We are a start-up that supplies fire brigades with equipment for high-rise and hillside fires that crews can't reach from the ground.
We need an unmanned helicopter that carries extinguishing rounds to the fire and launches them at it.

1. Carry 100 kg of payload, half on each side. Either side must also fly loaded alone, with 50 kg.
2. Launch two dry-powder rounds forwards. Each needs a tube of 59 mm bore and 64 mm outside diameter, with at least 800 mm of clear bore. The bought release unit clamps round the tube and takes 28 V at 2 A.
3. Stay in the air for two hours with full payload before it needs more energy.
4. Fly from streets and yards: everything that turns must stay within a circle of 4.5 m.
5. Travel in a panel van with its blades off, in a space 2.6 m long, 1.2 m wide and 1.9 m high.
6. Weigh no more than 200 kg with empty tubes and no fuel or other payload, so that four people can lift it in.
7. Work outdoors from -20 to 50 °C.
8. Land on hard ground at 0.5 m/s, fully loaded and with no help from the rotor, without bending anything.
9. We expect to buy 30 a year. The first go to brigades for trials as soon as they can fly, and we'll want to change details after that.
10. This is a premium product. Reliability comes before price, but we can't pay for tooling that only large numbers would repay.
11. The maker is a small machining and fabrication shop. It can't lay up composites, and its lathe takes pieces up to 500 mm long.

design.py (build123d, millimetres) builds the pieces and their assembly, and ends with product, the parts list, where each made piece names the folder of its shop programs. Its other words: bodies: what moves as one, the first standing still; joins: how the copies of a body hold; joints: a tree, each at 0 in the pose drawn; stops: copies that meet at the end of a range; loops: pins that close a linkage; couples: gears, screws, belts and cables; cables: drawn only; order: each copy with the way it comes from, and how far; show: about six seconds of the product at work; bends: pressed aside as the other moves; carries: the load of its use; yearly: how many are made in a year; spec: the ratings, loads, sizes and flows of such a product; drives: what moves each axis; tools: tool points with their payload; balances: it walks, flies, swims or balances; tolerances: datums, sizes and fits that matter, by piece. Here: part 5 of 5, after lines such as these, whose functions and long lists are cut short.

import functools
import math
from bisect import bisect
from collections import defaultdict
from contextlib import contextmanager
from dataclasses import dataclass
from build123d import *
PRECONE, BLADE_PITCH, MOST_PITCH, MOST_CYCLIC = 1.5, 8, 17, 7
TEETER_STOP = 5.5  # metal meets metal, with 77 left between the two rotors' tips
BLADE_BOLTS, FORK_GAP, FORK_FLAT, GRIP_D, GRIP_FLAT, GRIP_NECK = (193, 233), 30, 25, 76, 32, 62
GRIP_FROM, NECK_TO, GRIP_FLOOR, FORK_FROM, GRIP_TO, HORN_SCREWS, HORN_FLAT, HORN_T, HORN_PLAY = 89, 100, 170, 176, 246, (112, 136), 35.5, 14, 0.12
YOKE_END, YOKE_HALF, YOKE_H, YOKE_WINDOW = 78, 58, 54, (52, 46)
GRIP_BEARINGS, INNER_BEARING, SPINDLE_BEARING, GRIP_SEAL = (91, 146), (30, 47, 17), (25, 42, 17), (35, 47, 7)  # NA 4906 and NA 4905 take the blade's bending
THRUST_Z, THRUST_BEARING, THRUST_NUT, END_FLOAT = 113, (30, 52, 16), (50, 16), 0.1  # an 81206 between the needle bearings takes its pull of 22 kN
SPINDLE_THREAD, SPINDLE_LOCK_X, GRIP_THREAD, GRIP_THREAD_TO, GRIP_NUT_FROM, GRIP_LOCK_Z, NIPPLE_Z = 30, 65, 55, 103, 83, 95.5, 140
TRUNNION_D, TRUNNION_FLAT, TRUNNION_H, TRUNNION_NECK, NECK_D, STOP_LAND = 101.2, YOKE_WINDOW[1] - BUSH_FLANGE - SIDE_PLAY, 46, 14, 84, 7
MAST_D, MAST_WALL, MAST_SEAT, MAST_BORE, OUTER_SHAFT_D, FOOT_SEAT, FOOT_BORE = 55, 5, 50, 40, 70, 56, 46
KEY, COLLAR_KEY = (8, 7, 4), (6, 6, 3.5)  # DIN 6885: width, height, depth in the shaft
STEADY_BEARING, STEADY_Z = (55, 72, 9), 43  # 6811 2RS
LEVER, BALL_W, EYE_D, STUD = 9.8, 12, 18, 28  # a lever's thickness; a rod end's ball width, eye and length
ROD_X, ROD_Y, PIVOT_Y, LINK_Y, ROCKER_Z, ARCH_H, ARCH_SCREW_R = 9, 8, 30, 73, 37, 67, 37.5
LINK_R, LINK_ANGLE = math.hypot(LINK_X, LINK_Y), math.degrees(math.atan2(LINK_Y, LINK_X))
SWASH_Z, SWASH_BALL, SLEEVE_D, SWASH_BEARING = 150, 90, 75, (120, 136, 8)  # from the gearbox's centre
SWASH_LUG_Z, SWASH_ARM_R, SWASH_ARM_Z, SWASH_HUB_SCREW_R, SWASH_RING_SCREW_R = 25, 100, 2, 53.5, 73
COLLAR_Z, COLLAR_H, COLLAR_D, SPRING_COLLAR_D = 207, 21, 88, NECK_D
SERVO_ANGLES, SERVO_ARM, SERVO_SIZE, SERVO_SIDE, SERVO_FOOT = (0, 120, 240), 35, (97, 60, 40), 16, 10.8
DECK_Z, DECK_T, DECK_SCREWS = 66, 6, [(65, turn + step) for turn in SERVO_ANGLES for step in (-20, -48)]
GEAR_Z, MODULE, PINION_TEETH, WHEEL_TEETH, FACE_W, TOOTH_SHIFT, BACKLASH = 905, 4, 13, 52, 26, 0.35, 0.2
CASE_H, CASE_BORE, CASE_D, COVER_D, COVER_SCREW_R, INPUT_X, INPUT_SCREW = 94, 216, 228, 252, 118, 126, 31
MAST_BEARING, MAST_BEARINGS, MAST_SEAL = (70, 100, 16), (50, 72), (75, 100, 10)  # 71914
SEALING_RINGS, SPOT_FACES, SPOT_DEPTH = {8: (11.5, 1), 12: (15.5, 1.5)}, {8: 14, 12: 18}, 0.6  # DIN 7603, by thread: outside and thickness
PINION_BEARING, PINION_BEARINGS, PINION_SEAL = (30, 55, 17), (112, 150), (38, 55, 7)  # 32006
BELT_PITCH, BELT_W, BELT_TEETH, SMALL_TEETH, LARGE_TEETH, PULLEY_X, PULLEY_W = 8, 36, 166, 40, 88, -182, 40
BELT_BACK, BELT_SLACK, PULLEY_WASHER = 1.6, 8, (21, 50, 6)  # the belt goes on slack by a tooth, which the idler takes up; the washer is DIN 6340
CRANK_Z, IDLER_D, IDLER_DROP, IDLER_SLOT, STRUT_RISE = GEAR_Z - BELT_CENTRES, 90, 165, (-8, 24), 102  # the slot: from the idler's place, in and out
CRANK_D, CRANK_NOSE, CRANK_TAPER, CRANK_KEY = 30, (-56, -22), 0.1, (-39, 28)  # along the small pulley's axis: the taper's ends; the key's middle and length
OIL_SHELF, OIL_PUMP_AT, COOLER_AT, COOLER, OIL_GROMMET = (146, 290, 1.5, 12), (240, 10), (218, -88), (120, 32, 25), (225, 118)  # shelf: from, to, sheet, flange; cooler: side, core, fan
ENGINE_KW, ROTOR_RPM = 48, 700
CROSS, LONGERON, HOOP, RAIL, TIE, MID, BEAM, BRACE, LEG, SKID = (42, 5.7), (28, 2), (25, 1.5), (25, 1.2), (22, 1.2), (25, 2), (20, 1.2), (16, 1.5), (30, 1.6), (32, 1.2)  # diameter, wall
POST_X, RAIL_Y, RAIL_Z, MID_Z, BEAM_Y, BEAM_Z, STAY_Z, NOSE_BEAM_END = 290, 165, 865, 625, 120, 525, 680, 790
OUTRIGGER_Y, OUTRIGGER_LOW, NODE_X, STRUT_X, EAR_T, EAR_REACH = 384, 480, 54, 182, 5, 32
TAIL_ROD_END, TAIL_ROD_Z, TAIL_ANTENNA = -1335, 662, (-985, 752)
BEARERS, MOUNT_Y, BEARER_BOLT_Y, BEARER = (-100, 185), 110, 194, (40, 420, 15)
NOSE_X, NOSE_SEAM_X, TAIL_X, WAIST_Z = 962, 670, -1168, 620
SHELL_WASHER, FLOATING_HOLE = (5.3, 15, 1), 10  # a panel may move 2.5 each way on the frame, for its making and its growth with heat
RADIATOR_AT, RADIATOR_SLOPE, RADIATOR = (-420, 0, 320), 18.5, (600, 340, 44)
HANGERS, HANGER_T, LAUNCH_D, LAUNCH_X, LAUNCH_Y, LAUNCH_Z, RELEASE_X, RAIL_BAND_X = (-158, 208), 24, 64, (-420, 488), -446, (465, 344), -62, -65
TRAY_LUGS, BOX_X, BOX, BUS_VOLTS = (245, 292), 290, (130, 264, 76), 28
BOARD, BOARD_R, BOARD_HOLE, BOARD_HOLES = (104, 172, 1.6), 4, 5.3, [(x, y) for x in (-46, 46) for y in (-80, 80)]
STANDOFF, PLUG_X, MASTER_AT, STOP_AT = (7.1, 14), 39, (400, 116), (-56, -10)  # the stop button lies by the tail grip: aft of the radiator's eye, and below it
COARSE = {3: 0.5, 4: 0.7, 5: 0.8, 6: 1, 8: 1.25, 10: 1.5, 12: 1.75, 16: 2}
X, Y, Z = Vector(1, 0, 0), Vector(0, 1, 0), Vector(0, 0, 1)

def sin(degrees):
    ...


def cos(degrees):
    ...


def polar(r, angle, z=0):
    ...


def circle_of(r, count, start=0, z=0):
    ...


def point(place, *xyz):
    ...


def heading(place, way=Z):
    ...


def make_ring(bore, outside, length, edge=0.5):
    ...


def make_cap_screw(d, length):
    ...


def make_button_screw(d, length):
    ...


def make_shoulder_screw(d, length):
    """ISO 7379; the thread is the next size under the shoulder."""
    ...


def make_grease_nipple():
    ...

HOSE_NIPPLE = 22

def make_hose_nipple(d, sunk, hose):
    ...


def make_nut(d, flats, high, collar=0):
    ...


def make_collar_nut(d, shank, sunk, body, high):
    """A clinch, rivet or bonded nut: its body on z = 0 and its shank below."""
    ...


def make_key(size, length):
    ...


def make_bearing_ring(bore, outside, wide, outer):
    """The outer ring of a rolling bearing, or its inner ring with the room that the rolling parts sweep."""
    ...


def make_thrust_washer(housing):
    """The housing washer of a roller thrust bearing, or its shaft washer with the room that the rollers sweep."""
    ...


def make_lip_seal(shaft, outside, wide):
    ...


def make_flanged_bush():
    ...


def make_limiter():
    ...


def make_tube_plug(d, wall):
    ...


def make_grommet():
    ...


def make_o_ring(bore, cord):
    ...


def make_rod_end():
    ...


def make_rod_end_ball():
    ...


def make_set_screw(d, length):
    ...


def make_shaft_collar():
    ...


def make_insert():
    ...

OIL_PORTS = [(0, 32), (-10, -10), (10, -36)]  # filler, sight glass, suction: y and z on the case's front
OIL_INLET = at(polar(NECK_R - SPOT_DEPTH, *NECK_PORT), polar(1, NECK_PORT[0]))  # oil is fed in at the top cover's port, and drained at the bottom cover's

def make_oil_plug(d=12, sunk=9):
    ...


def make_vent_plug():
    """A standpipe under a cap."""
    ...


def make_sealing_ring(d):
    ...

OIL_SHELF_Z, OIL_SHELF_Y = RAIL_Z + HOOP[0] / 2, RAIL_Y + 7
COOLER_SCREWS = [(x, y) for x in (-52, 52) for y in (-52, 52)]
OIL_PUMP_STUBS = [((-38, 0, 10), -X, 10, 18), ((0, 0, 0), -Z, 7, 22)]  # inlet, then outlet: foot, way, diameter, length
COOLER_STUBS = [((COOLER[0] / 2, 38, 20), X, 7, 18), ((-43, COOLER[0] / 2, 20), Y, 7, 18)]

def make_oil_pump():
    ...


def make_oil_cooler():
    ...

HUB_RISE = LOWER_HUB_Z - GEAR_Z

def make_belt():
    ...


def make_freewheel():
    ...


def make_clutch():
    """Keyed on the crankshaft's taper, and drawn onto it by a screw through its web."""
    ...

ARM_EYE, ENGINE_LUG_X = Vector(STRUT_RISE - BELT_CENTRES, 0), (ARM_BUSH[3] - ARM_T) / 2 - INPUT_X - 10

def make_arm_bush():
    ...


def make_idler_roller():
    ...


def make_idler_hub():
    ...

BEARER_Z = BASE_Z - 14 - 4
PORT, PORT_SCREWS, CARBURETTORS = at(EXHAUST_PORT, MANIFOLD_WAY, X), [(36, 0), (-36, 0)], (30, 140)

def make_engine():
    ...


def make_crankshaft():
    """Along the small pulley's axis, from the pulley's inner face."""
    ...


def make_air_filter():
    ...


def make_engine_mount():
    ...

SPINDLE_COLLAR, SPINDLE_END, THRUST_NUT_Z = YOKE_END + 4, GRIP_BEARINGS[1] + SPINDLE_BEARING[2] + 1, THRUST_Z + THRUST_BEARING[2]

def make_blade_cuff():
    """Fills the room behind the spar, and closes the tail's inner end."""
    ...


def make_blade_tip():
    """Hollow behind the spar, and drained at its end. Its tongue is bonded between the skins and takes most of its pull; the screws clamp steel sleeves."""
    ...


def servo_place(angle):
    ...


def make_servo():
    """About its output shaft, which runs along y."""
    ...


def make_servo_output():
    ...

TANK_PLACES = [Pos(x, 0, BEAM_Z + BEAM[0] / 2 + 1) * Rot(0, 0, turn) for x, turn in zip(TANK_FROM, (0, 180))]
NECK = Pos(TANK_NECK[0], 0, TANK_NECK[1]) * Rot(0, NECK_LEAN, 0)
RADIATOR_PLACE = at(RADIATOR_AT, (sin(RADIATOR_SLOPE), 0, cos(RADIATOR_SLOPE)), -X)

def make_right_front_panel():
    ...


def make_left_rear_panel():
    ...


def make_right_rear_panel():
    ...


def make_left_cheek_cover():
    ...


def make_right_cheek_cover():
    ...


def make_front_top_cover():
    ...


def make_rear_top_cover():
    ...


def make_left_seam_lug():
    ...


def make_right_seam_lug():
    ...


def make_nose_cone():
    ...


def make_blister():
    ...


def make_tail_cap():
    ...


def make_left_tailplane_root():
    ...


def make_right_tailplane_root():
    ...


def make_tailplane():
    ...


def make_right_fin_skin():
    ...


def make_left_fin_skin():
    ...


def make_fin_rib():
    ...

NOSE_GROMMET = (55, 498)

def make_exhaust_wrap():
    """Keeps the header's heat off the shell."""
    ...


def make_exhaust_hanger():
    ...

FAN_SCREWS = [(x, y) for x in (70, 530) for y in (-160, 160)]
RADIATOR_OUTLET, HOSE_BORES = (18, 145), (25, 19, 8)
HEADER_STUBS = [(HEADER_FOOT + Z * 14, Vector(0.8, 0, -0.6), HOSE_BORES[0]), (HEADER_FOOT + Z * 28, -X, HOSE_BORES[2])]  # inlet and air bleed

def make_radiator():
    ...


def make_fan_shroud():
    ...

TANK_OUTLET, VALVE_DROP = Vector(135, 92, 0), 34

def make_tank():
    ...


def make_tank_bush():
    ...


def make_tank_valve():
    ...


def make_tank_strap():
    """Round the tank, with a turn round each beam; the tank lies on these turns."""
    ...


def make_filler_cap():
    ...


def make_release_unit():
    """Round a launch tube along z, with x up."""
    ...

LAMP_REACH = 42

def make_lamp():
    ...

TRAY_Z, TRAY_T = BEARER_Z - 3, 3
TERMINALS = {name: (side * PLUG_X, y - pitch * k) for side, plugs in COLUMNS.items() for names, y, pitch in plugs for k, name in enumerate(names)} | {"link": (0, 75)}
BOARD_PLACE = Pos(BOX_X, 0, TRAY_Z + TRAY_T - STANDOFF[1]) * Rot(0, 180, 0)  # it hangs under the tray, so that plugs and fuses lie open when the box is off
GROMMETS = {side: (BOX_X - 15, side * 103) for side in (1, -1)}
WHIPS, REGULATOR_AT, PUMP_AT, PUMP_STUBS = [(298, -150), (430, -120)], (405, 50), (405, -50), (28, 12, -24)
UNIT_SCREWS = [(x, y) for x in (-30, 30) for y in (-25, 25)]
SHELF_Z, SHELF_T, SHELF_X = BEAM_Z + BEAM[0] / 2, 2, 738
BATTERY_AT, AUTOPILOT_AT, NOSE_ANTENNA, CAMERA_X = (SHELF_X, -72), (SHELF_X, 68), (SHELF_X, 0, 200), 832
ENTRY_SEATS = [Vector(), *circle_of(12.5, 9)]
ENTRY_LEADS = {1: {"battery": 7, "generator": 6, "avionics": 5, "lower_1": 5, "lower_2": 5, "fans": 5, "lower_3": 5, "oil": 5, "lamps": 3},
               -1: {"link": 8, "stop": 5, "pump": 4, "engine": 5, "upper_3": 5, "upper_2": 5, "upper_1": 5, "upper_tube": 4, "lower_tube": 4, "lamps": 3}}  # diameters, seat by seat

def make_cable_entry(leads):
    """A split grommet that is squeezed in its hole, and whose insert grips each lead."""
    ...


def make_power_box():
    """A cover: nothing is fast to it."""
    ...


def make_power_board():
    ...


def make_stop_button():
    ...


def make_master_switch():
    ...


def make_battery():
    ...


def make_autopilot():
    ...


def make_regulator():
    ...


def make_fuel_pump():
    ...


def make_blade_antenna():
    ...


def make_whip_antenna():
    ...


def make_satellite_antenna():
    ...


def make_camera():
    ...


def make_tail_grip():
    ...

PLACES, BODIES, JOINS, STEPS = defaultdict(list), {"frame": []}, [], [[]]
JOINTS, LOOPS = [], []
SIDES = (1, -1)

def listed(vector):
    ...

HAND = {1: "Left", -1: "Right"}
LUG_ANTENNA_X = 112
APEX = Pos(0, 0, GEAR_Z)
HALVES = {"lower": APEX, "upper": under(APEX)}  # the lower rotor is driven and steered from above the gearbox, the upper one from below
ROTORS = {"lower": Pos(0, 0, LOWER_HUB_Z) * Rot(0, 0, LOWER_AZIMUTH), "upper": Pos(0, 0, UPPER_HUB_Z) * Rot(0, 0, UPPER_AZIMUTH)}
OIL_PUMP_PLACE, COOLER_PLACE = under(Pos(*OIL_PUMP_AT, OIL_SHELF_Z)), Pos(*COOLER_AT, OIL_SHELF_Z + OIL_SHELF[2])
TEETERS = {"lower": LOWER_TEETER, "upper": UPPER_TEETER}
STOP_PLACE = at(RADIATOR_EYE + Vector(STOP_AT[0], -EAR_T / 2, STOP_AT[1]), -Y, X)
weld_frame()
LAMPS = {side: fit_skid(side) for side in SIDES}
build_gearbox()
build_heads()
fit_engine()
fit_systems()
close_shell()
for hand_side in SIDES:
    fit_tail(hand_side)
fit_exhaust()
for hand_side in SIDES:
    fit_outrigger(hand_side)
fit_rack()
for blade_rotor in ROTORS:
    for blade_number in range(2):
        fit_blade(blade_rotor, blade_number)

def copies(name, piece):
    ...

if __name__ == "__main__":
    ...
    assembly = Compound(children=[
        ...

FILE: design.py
        *copies("Right front panel", make_right_front_panel()),  # Right front panel
        *copies("Left rear panel", make_left_rear_panel()),  # Left rear panel
        *copies("Right rear panel", make_right_rear_panel()),  # Right rear panel
        *copies("Left cheek cover", make_left_cheek_cover()),  # Left cheek cover
        *copies("Right cheek cover", make_right_cheek_cover()),  # Right cheek cover
        *copies("Front top cover", make_front_top_cover()),  # Front top cover
        *copies("Rear top cover", make_rear_top_cover()),  # Rear top cover
        *copies("Nose cone", make_nose_cone()),  # Nose cone
        *copies("Left fin skin", make_left_fin_skin()),  # Left fin skin
        *copies("Right fin skin", make_right_fin_skin()),  # Right fin skin
        *copies("Left tailplane root", make_left_tailplane_root()),  # Left tailplane root
        *copies("Right tailplane root", make_right_tailplane_root()),  # Right tailplane root
        *copies("Tailplane", make_tailplane()),  # Tailplane
        *copies("Tail cap", make_tail_cap()),  # Tail cap
        *copies("Blister", make_blister()),  # Blister
        *copies("Left seam lug", make_left_seam_lug()),  # Left seam lug
        *copies("Right seam lug", make_right_seam_lug()),  # Right seam lug
        *copies("Blade cuff", make_blade_cuff()),  # Blade cuff
        *copies("Blade tip", make_blade_tip()),  # Blade tip
        *copies("Power box", make_power_box()),  # Power box
        *copies("Fin rib", make_fin_rib()),  # Fin rib
        *copies("Tank", make_tank()),  # Tank
        *copies("Power board", make_power_board()),  # Power board
        *copies("Engine", make_engine()),  # Engine
        *copies("Crankshaft", make_crankshaft()),  # Crankshaft
        *copies("Clutch", make_clutch()),  # Clutch
        *copies("Freewheel", make_freewheel()),  # Freewheel
        *copies("Belt", make_belt()),  # Belt
        *copies("Idler hub", make_idler_hub()),  # Idler hub
        *copies("Idler roller", make_idler_roller()),  # Idler roller
        *copies("Air filter", make_air_filter()),  # Air filter
        *copies("Engine mount", make_engine_mount()),  # Engine mount
        *copies("Arm bush", make_arm_bush()),  # Arm bush
        *copies("Oil pump", make_oil_pump()),  # Oil pump
        *copies("Oil cooler", make_oil_cooler()),  # Oil cooler
        *copies("Radiator", make_radiator()),  # Radiator
        *copies("Fan shroud", make_fan_shroud()),  # Fan shroud
        *copies("Fuel pump", make_fuel_pump()),  # Fuel pump
        *copies("Filler cap", make_filler_cap()),  # Filler cap
        *copies("Tank bush", make_tank_bush()),  # Tank bush
        *copies("Tank valve", make_tank_valve()),  # Tank valve
        *copies("Tank strap", make_tank_strap()),  # Tank strap
        *copies("Exhaust wrap", make_exhaust_wrap()),  # Exhaust wrap
        *copies("Exhaust hanger", make_exhaust_hanger()),  # Exhaust hanger
        *copies("Servo", make_servo()),  # Servo
        *copies("Servo output", make_servo_output()),  # Servo output
        *copies("Rod end", make_rod_end()),  # Rod end
        *copies("Rod end ball", make_rod_end_ball()),  # Rod end ball
        *copies("Mast bearing outer ring", make_bearing_ring(*MAST_BEARING, True)),  # Mast bearing outer ring
        *copies("Mast bearing inner ring", make_bearing_ring(*MAST_BEARING, False)),  # Mast bearing inner ring
        *copies("Pinion bearing outer ring", make_bearing_ring(*PINION_BEARING, True)),  # Pinion bearing outer ring
        *copies("Pinion bearing inner ring", make_bearing_ring(*PINION_BEARING, False)),  # Pinion bearing inner ring
        *copies("Spindle bearing outer ring", make_bearing_ring(*SPINDLE_BEARING, True)),  # Spindle bearing outer ring
        *copies("Spindle bearing inner ring", make_bearing_ring(*SPINDLE_BEARING, False)),  # Spindle bearing inner ring
        *copies("Grip bearing outer ring", make_bearing_ring(*INNER_BEARING, True)),  # Grip bearing outer ring
        *copies("Grip bearing inner ring", make_bearing_ring(*INNER_BEARING, False)),  # Grip bearing inner ring
        *copies("Thrust bearing housing washer", make_thrust_washer(True)),  # Thrust bearing housing washer
        *copies("Thrust bearing shaft washer", make_thrust_washer(False)),  # Thrust bearing shaft washer
        *copies("Swash bearing outer ring", make_bearing_ring(*SWASH_BEARING, True)),  # Swash bearing outer ring
        *copies("Swash bearing inner ring", make_bearing_ring(*SWASH_BEARING, False)),  # Swash bearing inner ring
        *copies("Steady bearing outer ring", make_bearing_ring(*STEADY_BEARING, True)),  # Steady bearing outer ring
        *copies("Steady bearing inner ring", make_bearing_ring(*STEADY_BEARING, False)),  # Steady bearing inner ring
        *copies("Mast seal", make_lip_seal(*MAST_SEAL)),  # Mast seal
        *copies("Pinion seal", make_lip_seal(*PINION_SEAL)),  # Pinion seal
        *copies("Grip seal", make_lip_seal(*GRIP_SEAL)),  # Grip seal
        *copies("Grease nipple", make_grease_nipple()),  # Grease nipple
        *copies("Cover O-ring", make_o_ring(212, 2)),  # Cover O-ring
        *copies("Shaft O-ring", make_o_ring(67, 2)),  # Shaft O-ring
        *copies("Housing O-ring", make_o_ring(65, 2)),  # Housing O-ring
        *copies("Sleeve O-ring", make_o_ring(30, 2)),  # Sleeve O-ring
        *copies("Vent plug", make_vent_plug()),  # Vent plug
        *copies("Oil plug", make_oil_plug()),  # Oil plug
        *copies("Sight glass", make_oil_plug()),  # Sight glass
        *copies("Drain plug", make_oil_plug(8, 7)),  # Drain plug
        *copies("Suction nipple", make_hose_nipple(12, 9, 10)),  # Suction nipple
        *copies("Feed nipple", make_hose_nipple(8, 7, 7)),  # Feed nipple
        *copies("Sealing ring 8", make_sealing_ring(8)),  # Sealing ring 8
        *copies("Sealing ring 12", make_sealing_ring(12)),  # Sealing ring 12
        *copies("Pivot bush", make_ring(8, 10, 8, 0)),  # Pivot bush
        *copies("Teeter bush", make_flanged_bush()),  # Teeter bush
        *copies("Hub key", make_key(KEY, 50)),  # Hub key
        *copies("Collar key", make_key(COLLAR_KEY, 14)),  # Collar key
        *copies("Pulley key", make_key(KEY, 36)),  # Pulley key
        *copies("Crank key", make_key(KEY, CRANK_KEY[1])),  # Crank key
        *copies("Battery", make_battery()),  # Battery
        *copies("Autopilot", make_autopilot()),  # Autopilot
        *copies("Regulator", make_regulator()),  # Regulator
        *copies("Stop button", make_stop_button()),  # Stop button
        *copies("Master switch", make_master_switch()),  # Master switch
        *copies("Switch nut", make_ring(22, 29, 6)),  # Switch nut
        *copies("Release unit", make_release_unit()),  # Release unit
        *copies("Rail band", make_ring(RAIL[0], RAIL[0] + 4, 24)),  # Rail band
        *copies("Red lamp", make_lamp()),  # Red lamp
        *copies("Green lamp", make_lamp()),  # Green lamp
        *copies("Blade antenna", make_blade_antenna()),  # Blade antenna
        *copies("Whip antenna", make_whip_antenna()),  # Whip antenna
        *copies("Satellite antenna", make_satellite_antenna()),  # Satellite antenna
        *copies("Camera", make_camera()),  # Camera
        *copies("Grommet", make_grommet()),  # Grommet
        *copies("Left cable entry", make_cable_entry(ENTRY_LEADS[1])),  # Left cable entry
        *copies("Right cable entry", make_cable_entry(ENTRY_LEADS[-1])),  # Right cable entry
        *copies("Tail grip", make_tail_grip()),  # Tail grip
        *copies("Shaft collar", make_shaft_collar()),  # Shaft collar
        *copies("Skid plug", make_tube_plug(*SKID)),  # Skid plug
        *copies("Rail plug", make_tube_plug(*RAIL)),  # Rail plug
        *copies("Shoulder screw", make_shoulder_screw(8, 10)),  # Shoulder screw
        *copies("Blade bolt", make_shoulder_screw(10, 2 * FORK_FLAT)),  # Blade bolt
        *copies("Washer M8", make_ring(8.4, 16, 1.6, 0)),  # Washer M8
        *copies("Washer M10", make_ring(10.5, 20, 2, 0)),  # Washer M10
        *copies("Shell washer", make_ring(*SHELL_WASHER, 0)),  # Shell washer
        *copies("Arm washer", make_ring(*SHELL_WASHER, 0)),  # Arm washer
        *copies("Pulley washer", make_ring(*PULLEY_WASHER)),  # Pulley washer
        *copies("Limiter", make_limiter()),  # Limiter
        *copies("Shim", make_ring(6.1, 12, 1, 0)),  # Shim
        *copies("Jam nut", make_nut(6, 10, 3)),  # Jam nut
        *copies("Lock nut M6", make_nut(6, 10, 5.2, 1.8)),  # Lock nut M6
        *copies("Lock nut M8", make_nut(8, 13, 6.8, 2.4)),  # Lock nut M8
        *copies("Lock nut M10", make_nut(10, 16, 8.4, 3)),  # Lock nut M10
        *copies("Lock nut M20", make_nut(20, 30, 16, 4)),  # Lock nut M20
        *copies("Clinch nut", make_collar_nut(5, 6.4, 0.9, 8.7, 2)),  # Clinch nut
        *copies("Standoff", make_ring(5, *STANDOFF, 0)),  # Standoff
        *copies("Bonded nut", make_ring(5, 13, 5)),  # Bonded nut
        *copies("Insert", make_insert()),  # Insert
        *copies("Bolt M6x20", make_cap_screw(6, 20)),  # Bolt M6x20
        *copies("Bolt M6x65", make_cap_screw(6, 65)),  # Bolt M6x65
        *copies("Bolt M8x20", make_cap_screw(8, 20)),  # Bolt M8x20
        *copies("Bolt M8x100", make_cap_screw(8, 100)),  # Bolt M8x100
        *copies("Bolt M10x35", make_cap_screw(10, 35)),  # Bolt M10x35
        *copies("Locking button screw M5x10", make_button_screw(5, 10)),  # Locking button screw M5x10
        *copies("Locking button screw M5x12", make_button_screw(5, 12)),  # Locking button screw M5x12
        *copies("Locking button screw M5x20", make_button_screw(5, 20)),  # Locking button screw M5x20
        *copies("Locking button screw M5x22", make_button_screw(5, 22)),  # Locking button screw M5x22
        *copies("Locking screw M4x12", make_cap_screw(4, 12)),  # Locking screw M4x12
        *copies("Locking screw M4x16", make_cap_screw(4, 16)),  # Locking screw M4x16
        *copies("Locking screw M5x14", make_cap_screw(5, 14)),  # Locking screw M5x14
        *copies("Locking screw M5x16", make_cap_screw(5, 16)),  # Locking screw M5x16
        *copies("Locking screw M5x20", make_cap_screw(5, 20)),  # Locking screw M5x20
        *copies("Locking screw M5x22", make_cap_screw(5, 22)),  # Locking screw M5x22
        *copies("Locking screw M6x16", make_cap_screw(6, 16)),  # Locking screw M6x16
        *copies("Locking screw M6x20", make_cap_screw(6, 20)),  # Locking screw M6x20
        *copies("Locking screw M6x30", make_cap_screw(6, 30)),  # Locking screw M6x30
        *copies("Locking screw M8x16", make_cap_screw(8, 16)),  # Locking screw M8x16
        *copies("Locking screw M8x20", make_cap_screw(8, 20)),  # Locking screw M8x20
        *copies("Locking screw M8x55", make_cap_screw(8, 55)),  # Locking screw M8x55
        *copies("Locking screw M10x40", make_cap_screw(10, 40)),  # Locking screw M10x40
        *copies("Locking screw M12x35", make_cap_screw(12, 35)),  # Locking screw M12x35
        *copies("Set screw M5x5", make_set_screw(5, 5)),  # Set screw M5x5

        *copies("Set screw M5x10", make_set_screw(5, 10)),  # Set screw M5x10
        *copies("Set screw M6x8", make_set_screw(6, 8)),  # Set screw M6x8
        *copies("Shield screw M5x8", make_button_screw(5, 8)),  # Shield screw M5x8
        *copies("Wired screw M8x20", make_cap_screw(8, 20)),  # Wired screw M8x20
    ])


# ======== Product

ORANGE, FRAME_GREY, SKID_GREY = "#f7a00f paint", "#3a3c40 paint", "#75787c paint"
MADE = [
    ("titanium grade 2", FRAME_GREY, ["Cross tube", "Longeron", "Hoop", "Mid rail", "Lower diagonal", "Upper diagonal", "Tank tie", "Nose beam", "Beam strut", "Left tail beam",
        "Right tail beam", "Left tail stay", "Right tail stay", "Sling arm", "Tail plate", "Tail box", "Tail spar", "Tail rod", "Tail antenna post", "Gearbox lug", "Floor lug",
        "Longeron ear", "Rail ear", "Radiator ear", "Radiator post", "Firewall", "Nose former", "Rear former", "Tail former", "Left rib", "Right rib", "Panel stay",
        "Oil shelf", "Avionics shelf"]),
    ("alloy steel 42CrMo4", SKID_GREY, ["Skid", "Left hand leg", "Right hand leg", "Gusset", "Skid hook"]),
    ("titanium grade 2", "titanium", ["Left top rail", "Right top rail", "Low rail", "Outrigger post", "Front brace", "Rear brace", "Aft brace", "Outrigger tie", "Outrigger strut",
        "Left front stay", "Right front stay", "Left rear stay", "Right rear stay", "Strut eye"]),
    ("aluminium 7075-T6", "aluminium", ["Gear case", "Gear cover", "Input housing", "Large pulley", "Small pulley", "Idler arm", "Idler post", "Lower trunnion", "Upper trunnion", "Yoke",
        "Lower grip", "Upper grip", "Grip nut", "Pitch horn", "Arch", "Rocker", "Scissor arm", "Scissor link", "Servo arm", "Guide link", "Short barrel", "Long barrel", "Swash hub",
        "Swash cap", "Swash ring", "Top collar", "Bottom collar", "Spring collar"]),
    ("aluminium 6061-T6", "aluminium", ["Rack hanger", "Rail cap", "Tube cap", "Launch tube", "Breech plug", "Nose antenna post"]),
    ("aluminium 6061-T6", "black anodised aluminium", ["Leg collar", "Lamp bracket", "Lamp cap", "Engine bearer", "Servo deck"]),
    ("aluminium 7075-T6", "dark grey paint", ["Swash ball"]),
    ("aluminium 5052-H32", "aluminium", ["Belly tray", "Belt flange", "Swash retainer"]),
    ("aluminium 6061-T6", "white paint", ["Blade spar", "Blade skin", "Blade edge"]),
    ("aluminium 7075-T6", "white paint", ["Left hand root plate", "Right hand root plate"]),
    ("foam", "white plastic", ["Blade core"]),
    ("case-hardening steel 16MnCr5", "steel", ["Bevel wheel", "Bevel pinion", "Swash sleeve", "Seal sleeve"]),
    ("alloy steel 42CrMo4", "steel", ["Outer shaft", "Mast foot", "Mast tube", "Mast head", "Mast nut", "Foot nut", "Steady nut", "Mast spacer", "Pinion spacer", "Thrust nut", "Spindle",
        "Teeter pin"]),
    ("stainless steel 304", "stainless steel", ["Push rod", "Heat shield", "Inner shield", "Shield boss", "Sling pin"]),
    ("stainless steel 304", "#6e6256 paint", ["Exhaust header", "Exhaust flange", "Tail pipe"]),
    ("stainless steel 304", "dark grey paint", ["Silencer shell", "Silencer cone", "Silencer end", "Silencer baffle"]),
    ("phenolic laminate", "brown plastic", ["Rod guide"]),
    ("TPU", "black rubber", ["Hub spring"]),
    ("ASA", ORANGE, ["Left front panel", "Right front panel", "Left rear panel", "Right rear panel", "Left cheek cover", "Right cheek cover", "Front top cover", "Rear top cover",
        "Nose cone", "Left fin skin", "Right fin skin"]),
    ("PA12", ORANGE, ["Left tailplane root", "Right tailplane root", "Tailplane", "Tail cap", "Blister"]),
    ("PA12", "white paint", ["Blade cuff", "Blade tip"]),
    ("PA12", "black plastic", ["Power box", "Left seam lug", "Right seam lug"]),
    ("ABS", "white plastic", ["Fin rib"]),
    ("HDPE", "black plastic", ["Tank"]),
    ("FR4", "green plastic", ["Power board"]),
]


def thread(male, d, pitch, start, end):
    return {"male": male, "d": d, "pitch": pitch, "from": listed(start), "to": listed(end)}


def unit(name, finish, grams, *threads, material="steel", **more):
    return {"bought": name, "finish": finish, "material": material, "grams": grams, **({"threads": list(threads)} if threads else {}), **more}


def tapped_at(spots, d, z0, z1):
    return [thread(False, d, COARSE[d], (*tuple(spot)[:2], z0), (*tuple(spot)[:2], z1)) for spot in spots]


def stud(d, length):
    return thread(True, d, COARSE[d], (0, 0, 0), (0, 0, length))


ENGINE = f"liquid-cooled twin two-stroke aero engine {ENGINE_KW} kW at 6160 rpm, with 28 V 900 W generator, starter, throttle servo and speed encoder"
SERVO = "brushless geared servo actuator 28 V 3 A, 20 N m, 32 N m peak, with absolute encoder and RS-485"
ROD_END, IDLER = "short rod end M6, male, lined, wide ball 12, bore 6, 6 kN", f"flat belt idler roller {IDLER_D} x 38 with sealed bearings"
THRUST = "cylindrical roller thrust bearing 81206, 30 x 52 x 16, C 50 kN"
BEARINGS = {"Mast": ("angular contact bearing 71914, 70 x 100 x 16", 340), "Pinion": ("tapered-roller pinion bearing 30 x 55 x 17, C 36 kN", 170), "Spindle": ("needle roller bearing NA 4905, 25 x 42 x 17, C 24 kN", 88),
            "Grip": ("needle roller bearing NA 4906, 30 x 47 x 17, C 25 kN", 101), "Swash": ("thin-section four-point bearing 120 x 136 x 8, sealed", 140), "Steady": ("ball bearing 6811 2RS, 55 x 72 x 9", 84)}
SCREWS = {"Bolt": "ISO4762 {} class 10.9", "Locking screw": "ISO4762 {} with nylon locking patch", "Locking button screw": "ISO7380 {} with nylon locking patch",
          "Set screw": "ISO4026 {} with nylon locking patch", "Wired screw": "ISO4762 {} drilled for lock wire", "Shield screw": "ISO7380 {} with high-temperature thread lock"}
PLUG_THREAD, PORT_THREAD = thread(True, 12, 1.5, (0, 0, 0), (0, 0, -9)), thread(True, 8, 1, (0, 0, 0), (0, 0, -7))
BOUGHT = {
    "Engine": unit(ENGINE, "#2c2d30 paint", 33000, *(thread(False, 8, 1.25, *(point(PORT, x, y, z) - Z * CRANK_Z for z in (0, -16))) for x, y in PORT_SCREWS),
                   thread(False, 10, 1.5, (ENGINE_LUG_X, 0, STRUT_RISE), (ENGINE_LUG_X + 20, 0, STRUT_RISE)), material="aluminium"),
    "Crankshaft": unit(ENGINE, "steel", 1100, *tapped_at([(0, 0)], 12, CRANK_NOSE[1], CRANK_NOSE[1] - 25)),
    "Clutch": unit("centrifugal clutch 120 N m, for a keyed 1:10 taper", "blackened steel", 2400, *tapped_at(circle_of(32, 4), 8, -2, -17)),
    "Freewheel": unit("flanged sprag freewheel, bore 30, 300 N m", "steel", 1100, *tapped_at(circle_of(33, 6), 6, PULLEY_W - 6, PULLEY_W - 20)),
    "Belt": unit(f"carbon-cord toothed belt 8M, 8 mm pitch, {BELT_TEETH * BELT_PITCH} x {BELT_W}", "black rubber", 220, material="rubber"),
    "Idler hub": unit(IDLER, "steel", 110),
    "Idler roller": unit(IDLER, "aluminium", 240, material="aluminium"),
    "Air filter": unit("clamp-on cone air filter, 44 bore", "#b8b8b8 paint", 160, material="aluminium"),
    "Engine mount": unit("rubber buffer 40 x 30, M8 male and female", "black rubber", 90, thread(True, 8, 1.25, (0, 0, 0), (0, 0, -14)), thread(False, 8, 1.25, (0, 0, 30), (0, 0, 19)), material="rubber NR"),
    "Arm bush": unit("bonded rubber bush 10 x 25 x 20 / 24, 2 kN", "black rubber", 32, material="rubber NR"),
    "Oil pump": unit("gear oil pump 3 l/min with strainer, pressure and temperature sensors, 28 V 30 W", "black paint", 450, *tapped_at(UNIT_SCREWS, 5, 0, 10), material="aluminium"),
    "Oil cooler": unit("oil cooler 120 x 120, 20 W/K, with fan 28 V 25 W", "dark grey paint", 750, *tapped_at(COOLER_SCREWS, 5, 0, 10), material="aluminium"),
    "Radiator": unit("aluminium radiator 600 x 340 x 44 with header tank and pressure cap, filled", "#4a4c50 paint", 4500, *tapped_at(FAN_SCREWS, 5, -RADIATOR[2] / 2, 9 - RADIATOR[2] / 2), material="aluminium"),
    "Fan shroud": unit("twin radiator fan in shroud, 28 V 160 W", "black plastic", 1800, material="PA6-GF30"),
    "Fuel pump": unit("fuel pump with two non-return inlets, filter and pressure regulator, 28 V 30 W", "black paint", 380, *tapped_at(UNIT_SCREWS, 5, 0, 10), material="aluminium"),
    "Filler cap": unit("vented filler cap with an expanding rubber plug, 40 bore", "black paint", 110, material="rubber NBR"),
    "Tank bush": unit("fuel tank bush for a 13 hole", "black rubber", 2, material="rubber NBR"),
    "Tank valve": unit("push-in fuel shut-off valve with strainer, for 6 hose", "brass", 24, material="brass"),
    "Tank strap": unit("polyester webbing strap 24 wide, with buckle", "black plastic", 35, material="fabric", flexible=True),
    "Exhaust wrap": unit("basalt exhaust wrap 50 wide, 800 C, with steel ties", "#7d7058 plastic", 120, material="fabric", flexible=True),
    "Exhaust hanger": unit("silicone exhaust hanger", "#2a62c4 rubber", 140, material="silicone"),
    "Servo": unit(SERVO, "black paint", 560, material="aluminium"),
    "Servo output": unit(SERVO, "steel", 50, thread(False, 5, 0.8, (0, BALL_W / 2, 0), (0, BALL_W / 2 + 14, 0))),
    "Rod end": unit(ROD_END, "steel", 12, thread(True, 6, 1, (0, 0, -10), (0, 0, -STUD))),
    "Rod end ball": unit(ROD_END, "chrome", 6),
    **{f"{name} bearing {ring} ring": unit(text, "steel", grams / 2) for name, (text, grams) in BEARINGS.items() for ring in ("outer", "inner")},
    "Thrust bearing housing washer": unit(THRUST, "steel", 44),
    "Thrust bearing shaft washer": unit(THRUST, "steel", 82),
    "Mast seal": unit("shaft seal DIN 3760 A 75 x 100 x 10 FKM", "black rubber", 45, material="rubber FKM"),
    "Pinion seal": unit("shaft seal DIN 3760 A 38 x 55 x 7 FKM", "black rubber", 14, material="rubber FKM"),
    "Grip seal": unit("shaft seal DIN 3760 AS 35 x 47 x 7 NBR", "black rubber", 9, material="rubber NBR"),
    "Grease nipple": unit("grease nipple DIN 71412 A M6 x 1", "zinc steel", 3, thread(True, 6, 1, (0, 0, 0), (0, 0, -5.5))),
    **{f"{name} O-ring": {"bought": f"ORING {bore}x2", "material": "rubber FKM"} for name, bore in (("Cover", 212), ("Shaft", 67), ("Housing", 65), ("Sleeve", 30))},
    "Vent plug": unit("gearbox breather M12 x 1.5 with standpipe and splash baffle", "brass", 36, PLUG_THREAD, material="brass"),
    "Oil plug": unit("screw plug DIN 908 M12 x 1.5", "zinc steel", 11, PLUG_THREAD),
    **{f"Sealing ring {d}": unit(f"flat sealing ring DIN 7603 {d} x {outside} x {thick}, copper, for M{d}", "copper", {8: 0.45, 12: 0.95}[d], material="copper") for d, (outside, thick) in SEALING_RINGS.items()},
    "Sight glass": unit("oil sight glass M12 x 1.5", "brass", 10, PLUG_THREAD, material="brass"),
    "Drain plug": unit("magnetic drain plug M8 x 1", "steel", 6, PORT_THREAD),
    "Suction nipple": unit("hose nipple M12 x 1.5 for 10 hose", "brass", 20, PLUG_THREAD, material="brass"),
    "Feed nipple": unit("hose nipple M8 x 1 for 7 hose", "brass", 10, PORT_THREAD, material="brass"),
    "Pivot bush": unit("wrapped composite bush 8 x 10 x 8", "bronze", 2),
    "Teeter bush": unit("flanged composite bush 14 x 16 x 9", "bronze", 4),
    "Hub key": unit("parallel key DIN6885 A 8 x 7 x 50, steel C45", "steel", 21),
    "Collar key": unit("parallel key DIN6885 A 6 x 6 x 14, steel C45", "steel", 4),
    "Pulley key": unit("parallel key DIN6885 A 8 x 7 x 36, steel C45", "steel", 15),
    "Crank key": unit("parallel key DIN6885 A 8 x 7 x 28, steel C45", "steel", 12),
    "Battery": unit("LiFePO4 buffer battery 25.6 V 8 Ah with protection board and thermistor", "black plastic", 2100, *tapped_at(UNIT_SCREWS, 5, 0, 10), material="ABS"),
    "Autopilot": unit("autopilot with twin inertial sensors, magnetometer, data links and launch control, 28 V 45 W", "dark grey paint", 1100, *tapped_at(UNIT_SCREWS, 5, 0, 10), material="aluminium"),
    "Regulator": unit("rectifier regulator 28 V 32 A", "aluminium", 380, *tapped_at(UNIT_SCREWS, 5, 0, 10), material="aluminium"),
    "Stop button": unit("emergency stop button 22 mm, 2 NC, 28 V 10 A", "red plastic", 45, thread(True, 22, 1, (0, 0, 0), (0, 0, -14)), material="PA6"),
    "Master switch": unit("battery master switch 22 mm, key turned, 48 V 50 A", "black plastic", 50, thread(True, 22, 1, (0, 0, 0), (0, 0, -14)), material="PA6"),
    "Switch nut": unit("ring nut M22 x 1", "black plastic", 3, thread(False, 22, 1, (0, 0, 0), (0, 0, 6)), material="PA6"),
    "Release unit": unit("band-clamped release unit with safety pin, 28 V 2 A", "aluminium", 180, material="aluminium"),
    "Rail band": unit("hook-and-loop band 24 wide", "black plastic", 4, material="fabric", flexible=True),
    "Red lamp": unit("LED navigation lamp, red, 28 V 3 W", "#e0483c plastic", 50, stud(8, 27), material="aluminium"),
    "Green lamp": unit("LED navigation lamp, green, 28 V 3 W", "#3cc878 plastic", 50, stud(8, 27), material="aluminium"),
    "Blade antenna": unit("data link antenna 1.4 GHz", "black plastic", 60, stud(8, 14), material="PA6"),
    "Whip antenna": unit("whip antenna 840 MHz", "black plastic", 45, stud(8, 14), material="PA6"),
    "Satellite antenna": unit("satellite navigation antenna", "white plastic", 140, stud(8, 11), material="ASA"),
    "Camera": unit("gimbal camera 28 V 4 W", "black plastic", 130, stud(5, 8), material="aluminium"),
    "Grommet": unit("rubber grommet 34 for a 40 hole", "black rubber", 4, material="rubber EPDM"),
    **{f"{hand} cable entry": unit(f"split grommet with strain relief for a 40 hole, {len(ENTRY_LEADS[side])} leads", "black rubber", 10, material="rubber EPDM") for side, hand in HAND.items()},
    "Tail grip": unit("rubber hand grip for 22 tube", "black rubber", 40, material="rubber EPDM"),
    "Shaft collar": unit("set collar 22 x 40 x 15, M6", "aluminium", 35, thread(False, 6, 1, (TIE[0] / 2, 0, 7.5), (20, 0, 7.5)), material="aluminium"),
    "Skid plug": unit("rubber end plug for tube dia. 32", "dark grey rubber", 10, material="rubber EPDM"),
    "Rail plug": unit("rubber end plug for tube dia. 25", "grey rubber", 6, material="rubber EPDM"),
    "Shoulder screw": unit("fitted pivot bolt, shoulder 8 x 10, M6, 12.9", "blackened steel", 11, thread(True, 6, 1, (0, 0, -10), (0, 0, -19))),
    "Blade bolt": unit("fitted bolt, shoulder 10 x 50, M8, 12.9", "blackened steel", 45, thread(True, 8, 1.25, (0, 0, -2 * FORK_FLAT), (0, 0, -2 * FORK_FLAT - 13))),
    **{f"Washer M{d}": {"bought": f"ISO7089 M{d}"} for d in (8, 10)},
    **{f"{name} washer": unit("large washer ISO7093 M5, 15 x 1", "zinc steel", 1.2) for name in ("Shell", "Arm")},
    "Pulley washer": unit("hardened washer DIN 6340, 21 x 50 x 6", "blackened steel", 76),
    "Limiter": unit("headed compression limiter for M4, 6 x 6", "zinc steel", 0.9),
    "Shim": unit("shim washer DIN 988 6 x 12 x 1", "steel", 0.6),
    "Jam nut": {"bought": "ISO4035 M6"},
    **{f"Lock nut M{d}": {"bought": f"ISO7040 M{d}"} for d in (6, 8, 10)},
    "Lock nut M20": unit("all-metal lock nut DIN 980 M20 x 1.5, class 10", "steel", 68, thread(False, 20, 1.5, (0, 0, 0), (0, 0, 20))),
    "Clinch nut": {"bought": "CLINCH M5"},
    "Standoff": {"bought": f"STANDOFF M5x{STANDOFF[1]}"},
    "Bonded nut": unit("adhesive-bonded nut plate M5", "stainless steel", 3, thread(False, 5, 0.8, (0, 0, 0), (0, 0, 5)), material="stainless steel 304"),
    "Insert": {"bought": "INSERT M5x7"},
    **{name: {"bought": text.format(name.split()[-1])} for kind, text in SCREWS.items() for name in PLACES if name.startswith(kind + " M")},
}

# Threads between made pieces
THREADS = {
    "Outer shaft": [thread(True, OUTER_SHAFT_D, 1.5, Z * (HUB_RISE + TRUNNION_H / 2 + 1), Z * (HUB_RISE + TRUNNION_H / 2 + 14))],
    "Steady nut": [thread(False, OUTER_SHAFT_D, 1.5, Z * TRUNNION_H / 2, Z * (STEADY_Z - 6))],
    "Mast foot": [thread(True, FOOT_SEAT, 1.5, Z * (COLLAR_Z + COLLAR_H + 1), Z * (COLLAR_Z + COLLAR_H + 10))],
    "Mast head": [thread(True, MAST_SEAT, 1.5, Z * (TRUNNION_H / 2 + 1), Z * (TRUNNION_H / 2 + 10))],
    "Mast nut": [thread(False, MAST_SEAT, 1.5, (0, 0, 0), Z * 10)],
    "Foot nut": [thread(False, FOOT_SEAT, 1.5, (0, 0, 0), Z * 10)],
    "Grip nut": [thread(True, GRIP_THREAD, 1.5, Z * (GRIP_FROM + 3), Z * (GRIP_THREAD_TO + 1))],
    **{f"{rotor.title()} grip": [thread(False, GRIP_THREAD, 1.5, Z * GRIP_FROM, Z * GRIP_THREAD_TO)] for rotor in ROTORS},
    "Teeter pin": [thread(True, 20, 1.5, Z * -3, Z * (YOKE_WINDOW[1] - YOKE_HALF))],
    "Spindle": [thread(True, SPINDLE_THREAD, 1.5, Z * start, Z * end) for start, end in ((YOKE_END - 25, YOKE_END - 3), (THRUST_NUT_Z + 3, GRIP_BEARINGS[1]))],
    "Thrust nut": [thread(False, SPINDLE_THREAD, 1.5, (0, 0, 0), Z * THRUST_NUT[1])],
    "Yoke": [thread(False, d, 1.5, way * start, way * end) for side in SIDES for d, way, start, end in ((20, Y * side, YOKE_HALF, YOKE_WINDOW[1]),
                                                                                                        (SPINDLE_THREAD, Vector(side * cos(PRECONE), 0, sin(PRECONE)), YOKE_END, YOKE_WINDOW[0]))],
}
PIECES = {name: {"folder": name.lower().replace(" ", "_"), "material": material, "finish": finish, **({"threads": THREADS[name]} if name in THREADS else {})} for material, finish, names in MADE for name in names} | BOUGHT

BEVEL_RATIO = WHEEL_TEETH / PINION_TEETH
ROTOR_TORQUE = round(ENGINE_KW * 9550 / ROTOR_RPM / 2 * 0.97)
SERVOS = [f"{rotor} servo {k}" for rotor in ROTORS for k in (1, 2, 3)]


def swash(pitch, cyclic, towards):
    """Servo angles for a collective pitch, and for a cyclic pitch that is greatest towards a way."""
    rises = [LINK_Y * sin(pitch - BLADE_PITCH) + LINK_Y * sin(cyclic) * SWASH_ARM_R / LINK_R * cos(angle - towards) for angle in SERVO_ANGLES]
    return [round(math.degrees(math.asin(rise / SERVO_ARM)), 1) for rise in rises]


def flight(turn, lower, upper, cyclic=0, towards=0, teeter=0):
    """The upper rotor's servos hang under the gearbox and turn the other way for more pitch."""
    angles = [*swash(lower, cyclic, towards), *(-angle for angle in swash(upper, cyclic, -towards))]
    return {"move": {"lower rotor": turn, **dict(zip(SERVOS, angles)), **{f"{rotor} teeter": teeter - drawn for rotor, drawn in TEETERS.items()}}, "seconds": 1.2, "steady": True}


def cable(d, start, first, points, end, last, finish="black rubber"):
    """From start along first, through points, into end along last. A point that is an Axis is passed along it."""
    spots = [spot.position if isinstance(spot, Axis) else Vector(spot) for spot in (start, *points, end)]
    ways = [first, *(spot.direction if isinstance(spot, Axis) else (c - b).normalized() + (b - a).normalized() for spot, a, b, c in zip(points, spots, spots[1:], spots[2:])), last]
    return {"d": d, "finish": finish, "through": [["frame", listed(spot), listed(Vector(way).normalized())] for spot, way in zip(spots, ways)]}


def from_board(name, side, points, end, last, finish="black rubber"):
    """Down from its plug, across the box, and up through its seat in one of the two entries."""
    start, seat = point(BOARD_PLACE, *TERMINALS[name], BOARD[2] + 14), ENTRY_SEATS[list(ENTRY_LEADS[side]).index(name)]
    hole = Vector(*GROMMETS[side], TRAY_Z + TRAY_T / 2) + seat
    foot = Vector(hole.X, hole.Y, start.Z)
    way = (foot - start).normalized()
    reach = min((foot - start).length / 2, 30)
    dips = [Axis(spot - Z * reach, way) for spot in [start + way * reach, foot - way * reach][:1 + (reach == 30)]]
    return cable(ENTRY_LEADS[side][name], start, -Z, [*dips, Axis(foot, Z), Axis(hole + Z * 4, Z), *points], end, last, finish)


def through_former(side, seat, r=9):
    hole = Vector(NOSE_SEAM_X, side * NOSE_GROMMET[0] + r * cos(72 * seat), NOSE_GROMMET[1] + r * sin(72 * seat))
    return [hole - X * 60, hole + X * 40]


def servo_lead(rotor, k, points):
    """The lower rotor's servos lie above the gearbox, and their leads pass the oil shelf's grommet."""
    place, seat = HALVES[rotor] * servo_place(SERVO_ANGLES[k]), polar(7, 120 * k)
    if rotor == "lower":
        rise = [Vector(264, 142, 480) + seat, Vector(258, 145, 620) + seat, Axis(Vector(*OIL_GROMMET, OIL_SHELF_Z) + seat, Z)]
    else:
        rise = [Vector(268, -152, 490) + seat, Vector(256, -155, 620) + seat]
    return from_board(f"{rotor}_{k + 1}", 1 if rotor == "lower" else -1, rise + points, point(place, -25, SERVO_SIDE + SERVO_SIZE[1] + 10, 0), -heading(place, Y))


def stub_end(place, stub, out=1):
    """The tip of a unit's hose stub, and the way out of it or, with out at -1, into it."""
    foot, way, _, length = stub
    return point(place, Vector(foot) + way * length), heading(place, way) * out


def socket(unit_at, y=0, z=0):
    return Vector(unit_at[0] + 58, unit_at[1] + y, SHELF_Z + SHELF_T + 16 + z)


def round_shelf(spot, radius):
    """From under the avionics shelf round its front edge, to a socket."""
    return [Axis(spot - Z * 2 * radius, X), Axis(spot + (X - Z) * radius, Z)]


def round_shelf_back(spot, radius):
    return [Axis(axis.position, -axis.direction) for axis in round_shelf(spot, radius)[::-1]]


def from_autopilot(seat, points, end, last):
    start = socket(AUTOPILOT_AT, 7 * cos(72 * seat), 7 * sin(72 * seat))
    return cable(3, start, X, [start + (30 + 2 * seat, 0, -18), (790, start.Y - 6, 506 + 2 * seat), *through_former(1, seat)[::-1], *points], end, last)


def lamp_lead(side):
    points = [(x, y * side, z) for x, y, z in ((266, 135, 406), (262, 190, 416), (264, 250, 412), (290, 315, 372), (325, 365, 280))]
    return from_board("lamps", side, points, point(LAMPS[side], -LAMP_REACH - 18, 0, -14), heading(LAMPS[side], X) - Z * 0.4)


def release_plug(k):
    return Vector(RELEASE_X + 32, LAUNCH_Y, LAUNCH_Z[k] + LAUNCH_D / 2 + 11), -X


def header_stub(k):
    spot, way, _ = HEADER_STUBS[k]
    return spot + way * 50, -way


*PUMP_INS, PUMP_OUT = (Vector(PUMP_AT[0] + x, PUMP_AT[1], BEARER_Z + 62) for x in PUMP_STUBS)
MASTER, RELEASE_LUG = Vector(*MASTER_AT, TRAY_Z + 30), Vector(RELEASE_X, LAUNCH_Y, LAUNCH_Z[1] - LAUNCH_D / 2 - 14)
SUCTION, FEED = Vector(COVER_SCREW_R + HOSE_NIPPLE, OIL_PORTS[2][0], GEAR_Z + OIL_PORTS[2][1]), APEX * OIL_INLET * Pos(0, 0, HOSE_NIPPLE)
FUEL, LEAD = "#6b6a2a rubber", "#c8c8c8 rubber"

# 28 V bus, 32 A, from the engine's generator through the regulator; the battery buffers it behind the master switch and a 30 A fuse,
# and feeds the starter through the engine's own solenoid, which the bus works.
# No two plugs of the power board are alike; each rotor's three servos share one, and so do the two tubes.
# Each output has its own fuse. Servos, oil pump, engine and tubes have an RS-485 pair each too, which the link brings from the autopilot,
# so that no short in one lead silences another:
#   six servos, 7.5 A each, on 9 A contacts: 3 A at rated torque and 4.8 A at peak, with their own drivers and encoders; the battery covers the peaks
#   avionics, 5 A: the autopilot, which feeds the camera, both satellite antennas and the three radio antennas
#   oil, 5 A: the gearbox's pump with its sensors, and from it the cooler's fan; fans, 7.5 A; lamps, 2 A
#   stop, 7.5 A: the stop button's first contact, in series with the fuel pump and the engine's plug (ignition, throttle servo and starter solenoid)
#   upper and lower tube, 5 A together: the stop button's second contact, in series with both release units
# The servos stay powered at a stop, to hold the blades while the rotors run down. In flight the engine is stopped by radio.
# The ties that hold the harness to the frame, the hoses' clips and the plugs' shells aren't drawn
CABLES = [
    cable(6, (260, 40, 470), X, [(300, 46, 452), (380, 70, 440), (455, 72, 434), (486, 62, 404)], (REGULATOR_AT[0] + 44, REGULATOR_AT[1] + 4, BEARER_Z + 16), -X),
    from_board("generator", 1, [(305, 72, 426), (360, 24, 428), (455, 16, 428), (486, 34, 402)], (REGULATOR_AT[0] + 44, REGULATOR_AT[1] - 4, BEARER_Z + 16), -X),
    from_board("battery", 1, [(300, 102, 416), (345, 98, 430), (384, 104, 422)], MASTER - X * 4, -Z, "#b02820 rubber"),
    cable(7, MASTER + X * 4, Z, [(418, 96, 440), (470, 30, 486), (540, -30, 494), *through_former(-1, 0), *round_shelf(socket(BATTERY_AT, 5), 26)], socket(BATTERY_AT, 5), -X, "#b02820 rubber"),
    cable(8, socket(BATTERY_AT, -5), X, [*round_shelf_back(socket(BATTERY_AT, -5), 27), *through_former(-1, 2.5)[::-1], (420, -85, 496), (300, -100, 490), (266, -100, 520)], (235, -100, CRANK_Z + 42), -X, "#b02820 rubber"),
    from_board("avionics", 1, [(305, 96, 432), (420, 66, 476), *through_former(1, 0), *round_shelf(socket(AUTOPILOT_AT, 7), 24)], socket(AUTOPILOT_AT, 7), -X),
    from_board("link", -1, [(304, -80, 440), (420, -14, 496), (530, 40, 498), *through_former(1, 0, 0), *round_shelf(socket(AUTOPILOT_AT), 27)], socket(AUTOPILOT_AT), -X),
    servo_lead("lower", 0, [(205, 126, 930), (160, 132, 962), (122, 116, 994)]),
    servo_lead("lower", 1, [(190, 146, 922), (110, 160, 936), (20, 152, 940), (-100, 128, 938), (-160, 62, 958), (-164, 34, 990)]),
    servo_lead("lower", 2, [(198, 85, 925), (152, 30, 948), (138, -80, 950), (104, -138, 954), (68, -160, 972), (50, -153, 996)]),
    servo_lead("upper", 0, [(200, -150, 755), (128, -126, 806)]),
    servo_lead("upper", 1, [(190, -152, 750), (110, -148, 800), (0, -152, 816), (-100, -152, 816), (-164, -104, 814), (-166, -48, 810)]),
    servo_lead("upper", 2, [(222, -90, 760), (190, 40, 785), (150, 122, 800), (70, 156, 808)]),
    from_board("oil", 1, [(276, 128, 480), (272, 122, 680), (282, 84, 796), (306, 36, 836)], point(OIL_PUMP_PLACE, 38, -8, 32), -X),
    cable(4, point(OIL_PUMP_PLACE, 38, 8, 32), X, [(306, -24, 862), (306, -80, 908)], point(COOLER_PLACE, COOLER[0] / 2, -10, 45), -X),
    from_board("fans", 1, [(244, 124, 408), (200, 160, 422), (-130, 168, 424), (-280, 176, 424), (-340, 180, 420), (-374, 184, 388), (-432, 196, 338), (-560, 186, 316)], point(RADIATOR_PLACE, 200, -147, -58), -Y),
    lamp_lead(1),
    lamp_lead(-1),
    from_board("engine", -1, [(284, -78, 422), (286, -50, 456)], (260, -45, 474), -X),
    from_board("pump", -1, [(300, -78, 420), (340, -56, 422)], (PUMP_AT[0] - 38, PUMP_AT[1], BEARER_Z + 44), X - Z * 0.5),
    from_board("stop", -1, [(262, -130, 418), (200, -166, 430), (-130, -182, 428), (-280, -180, 426), (-340, -180, 420), (-376, -182, 388), (-440, -182, 350), (-700, -180, 415), (-950, -180, 490),
                            (-1004, -174, 490), (-1036, -110, 474), (-1056, -14, 462)], point(STOP_PLACE, 0, -9, -23), Z),
    from_board("upper_tube", -1, [(244, -128, 406), (200, -160, 420), (-120, -172, 422), (-215, -240, 414), (-255, -320, 340), (-230, -400, 200), (-140, -430, 120), (-60, -465, 190),
                                       (-10, -496, 320), (15, -492, 470)], *release_plug(0), LEAD),
    from_board("lower_tube", -1, [(254, -142, 406), (238, -200, 412), (236, -262, 400), (262, -330, 300), (262, -395, 140), (190, -420, 60), (90, -452, 120), (30, -490, 260), (22, -488, 360)],
               *release_plug(1), LEAD),
    # Lanyards of the release units' safety pins
    *(cable(3, RELEASE_LUG + X * 5 * way, -Z, points, (x, LAUNCH_Y + 16, RELEASE_LUG.Z - 1), Z, "dark grey rubber")
      for x, way, points in ((HANGERS[0], -1, [(-95, -442, 232), (-170, -434, 214), (-200, -430, 246)]), (HANGERS[1], 1, [(-20, -442, 236), (60, -438, 206), (160, -432, 240)]))),
    from_autopilot(1, [(420, 84, 500), (300, 150, 470), (200, 176, 432), (-130, 178, 436), (-330, 156, 470), (-440, 150, 478), (-530, 70, 496), (-610, 40, 530), (-660, 20, 590), (-880, 0, 708), (-945, 0, 714)],
                   (TAIL_ANTENNA[0] + 11, 0, TAIL_ANTENNA[1]), Z),
    from_autopilot(2, [(520, 10, 480), (440, -90, 450)], (*WHIPS[1], TRAY_Z + 14), -Z),
    from_autopilot(3, [(500, 0, 488), (380, -95, 470), (315, -146, 430)], (*WHIPS[0], TRAY_Z + 14), -Z),
    from_autopilot(4, [(500, 20, 474), (360, -90, 484), (250, -165, 450), (140, -188, 432)], (LUG_ANTENNA_X, -BEARER_BOLT_Y, BEARER_Z + 14), -Z),
    cable(3, socket(AUTOPILOT_AT, -28, 22) - X * 6, X, [(816, 32, 578), (CAMERA_X, 10, 570)], (CAMERA_X, 0, SHELF_Z + 8), -Z),
    cable(3, (SHELF_X, 40, SHELF_Z + SHELF_T + 76), Z, [(SHELF_X, 28, 680)], (SHELF_X, 24, SHELF_Z + SHELF_T + NOSE_ANTENNA[2]), Z),
    # Ignition leads
    *(cable(7, (x + 40 * way, -75, 340), -Y, [(x + 44 * way, -112, 300), (x + 36 * way, -100, 236), (x + 14 * way, -52, 204)], (x, -20, CRANK_Z - 270), Z) for x, way in ((-12, 1), (96, -1))),
    # Fuel: both tanks to the pump, and the pump to the carburettors
    cable(10, point(TANK_PLACES[0], TANK_OUTLET - Z * VALVE_DROP), -Z, [(492, 60, 456), (480, 0, 458), (450, -42, 466)], PUMP_INS[0], -Z, FUEL),
    cable(10, point(TANK_PLACES[1], TANK_OUTLET - Z * VALVE_DROP), -Z, [(-410, -86, 462), (-350, -98, 452), (-280, -150, 440), (-130, -160, 436), (200, -150, 436), (330, -150, 456), (395, -85, 470)],
          PUMP_INS[1], -Z, FUEL),
    cable(10, PUMP_OUT, Z, [(366, -24, 462), (320, 90, 444), (230, 128, 430), (165, 130, 424)], (CARBURETTORS[1], 125, CRANK_Z - 55), Z, FUEL),
    cable(10, (CARBURETTORS[1] - 14, 125, CRANK_Z - 55), -Z, [(78, 125, 418)], (CARBURETTORS[0], 125, CRANK_Z - 55), Z, FUEL),
    # Gearbox oil: from the case's foot to the pump, through the cooler, and onto the top bearings
    cable(15, SUCTION, X, [], *stub_end(OIL_PUMP_PLACE, OIL_PUMP_STUBS[0], -1)),
    cable(11, *stub_end(OIL_PUMP_PLACE, OIL_PUMP_STUBS[1]), [(276, 24, 944), (338, 20, 934), (346, -30, 906)], *stub_end(COOLER_PLACE, COOLER_STUBS[0], -1)),
    cable(11, *stub_end(COOLER_PLACE, COOLER_STUBS[1]), [(182, 32, 926), (192, 12, 972), (172, -48, 982), (122, -76, 996)], FEED.position, -heading(FEED)),
    # Coolant: heads and air bleed to the header tank, and the radiator's foot back to the pump
    cable(34, (-116, 60, CRANK_Z - 223), (-1, 0.35, -0.15), [(-300, 140, 222), (-467, 160, 160), (-700, 166, 204), (-890, 158, 286)], *header_stub(0)),
    cable(14, (-71, 10, 335), -X, [(-150, 36, 328), (-300, 130, 266), (-480, 188, 204), (-700, 194, 238), (-890, 190, 306), (-1010, 186, 342), (-1105, 166, 314), (-1156, 156, 350), (-1146, 152, 398)],
          *header_stub(1)),
    cable(28, (-104, -65, CRANK_Z - 205), (-1, -0.5, 0), [(-215, -135, 272), (-304, -172, 240), (-348, -180, 194), (-304, -192, 150), (-260, -204, 194), (-304, -216, 240), (-385, -205, 214),
                                                          (-455, -160, 214)], point(RADIATOR_PLACE, *RADIATOR_OUTLET, -RADIATOR[2] / 2 - 30), heading(RADIATOR_PLACE)),
]

product = {
    "name": "Coaxial unmanned firefighting helicopter",
    "yearly": 30,
    "balances": True,
    "pieces": PIECES,
    "bodies": BODIES,
    "joins": JOINS,
    "joints": JOINTS,
    "loops": LOOPS,
    "stops": [{"joint": f"{rotor} teeter", "at": side * TEETER_STOP - TEETERS[rotor], "between": [f"Yoke-{k}", f"{rotor.title()} trunnion-1"]} for k, rotor in enumerate(ROTORS, 1) for side in SIDES],
    "bends": [[f"Hub spring-{2 * k - end}", f"Yoke-{k}"] for k in (1, 2) for end in (1, 0)],
    "couples": [  # the engine drives and the rotors follow; the chain is counted from the lower rotor
        {"follows": "input", "drive": "lower rotor", "ratio": BEVEL_RATIO, "between": ["Bevel pinion-1", "Bevel wheel-2"]},
        {"follows": "upper rotor", "drive": "input", "ratio": -1 / BEVEL_RATIO, "between": ["Bevel wheel-1", "Bevel pinion-1"]},
        {"follows": "engine", "drive": "input", "between": ["Small pulley-1", "Large pulley-1"], "belt": "Belt-1"},
        {"follows": "idler", "drive": "input", "between": ["Idler roller-1", "Large pulley-1"], "belt": "Belt-1", "crossed": True},
    ],
    "drives": [
        # One engine turns both rotors: their torques are added at the lower one
        {"joint": "lower rotor", "by": ["Engine-1", "Crankshaft-1"], "rated": 2 * ROTOR_TORQUE, "peak": 2 * ROTOR_TORQUE, "speed": ROTOR_RPM * 6},
        *({"joint": name, "by": [f"Servo-{k}", f"Servo output-{k}"], "rated": 20, "peak": 32, "speed": 150} for k, name in enumerate(SERVOS, 1)),
    ],
    "tools": [{"on": rail, "at": [NODE_X, side * OUTRIGGER_Y, MID_Z], "payload_kg": 50} for rail, side in (("Left top rail-1", 1), ("Right top rail-1", -1))],
    "carries": [{"on": [rail], "newtons": 490} for rail in ("Left top rail-1", "Right top rail-1")],
    "tolerances": {"Pitch horn": {"datums": [[HORN_SCREWS[0], HORN_FLAT + 5, -HORN_T / 2]], "features": [{"at": [HORN_SCREWS[0], HORN_FLAT + 5, HORN_T / 2], "place": 0.03}]}},
    "cables": CABLES,
    "order": STEPS[0],
    "show": [
        flight(180, 0, 0),
        flight(540, MOST_PITCH, MOST_PITCH),
        flight(900, MOST_PITCH, MOST_PITCH, 4, 0, 3),
        flight(1260, 14, 6, 4, 90, -3),
        flight(1620, 11, 11),
    ],
    "spec": {
        "grams": 158000,
        "volts": BUS_VOLTS, "use": "aircraft, outdoor", "celsius": [-20, 50],
        "flows": [{"of": "petrol", "bar": 0.05, "in": listed(point(tank * NECK, 0, 0, -25)), "out": listed(point(tank, TANK_OUTLET + Z * (3 - VALVE_DROP))), "bore": 3} for tank in TANK_PLACES],
    },
}
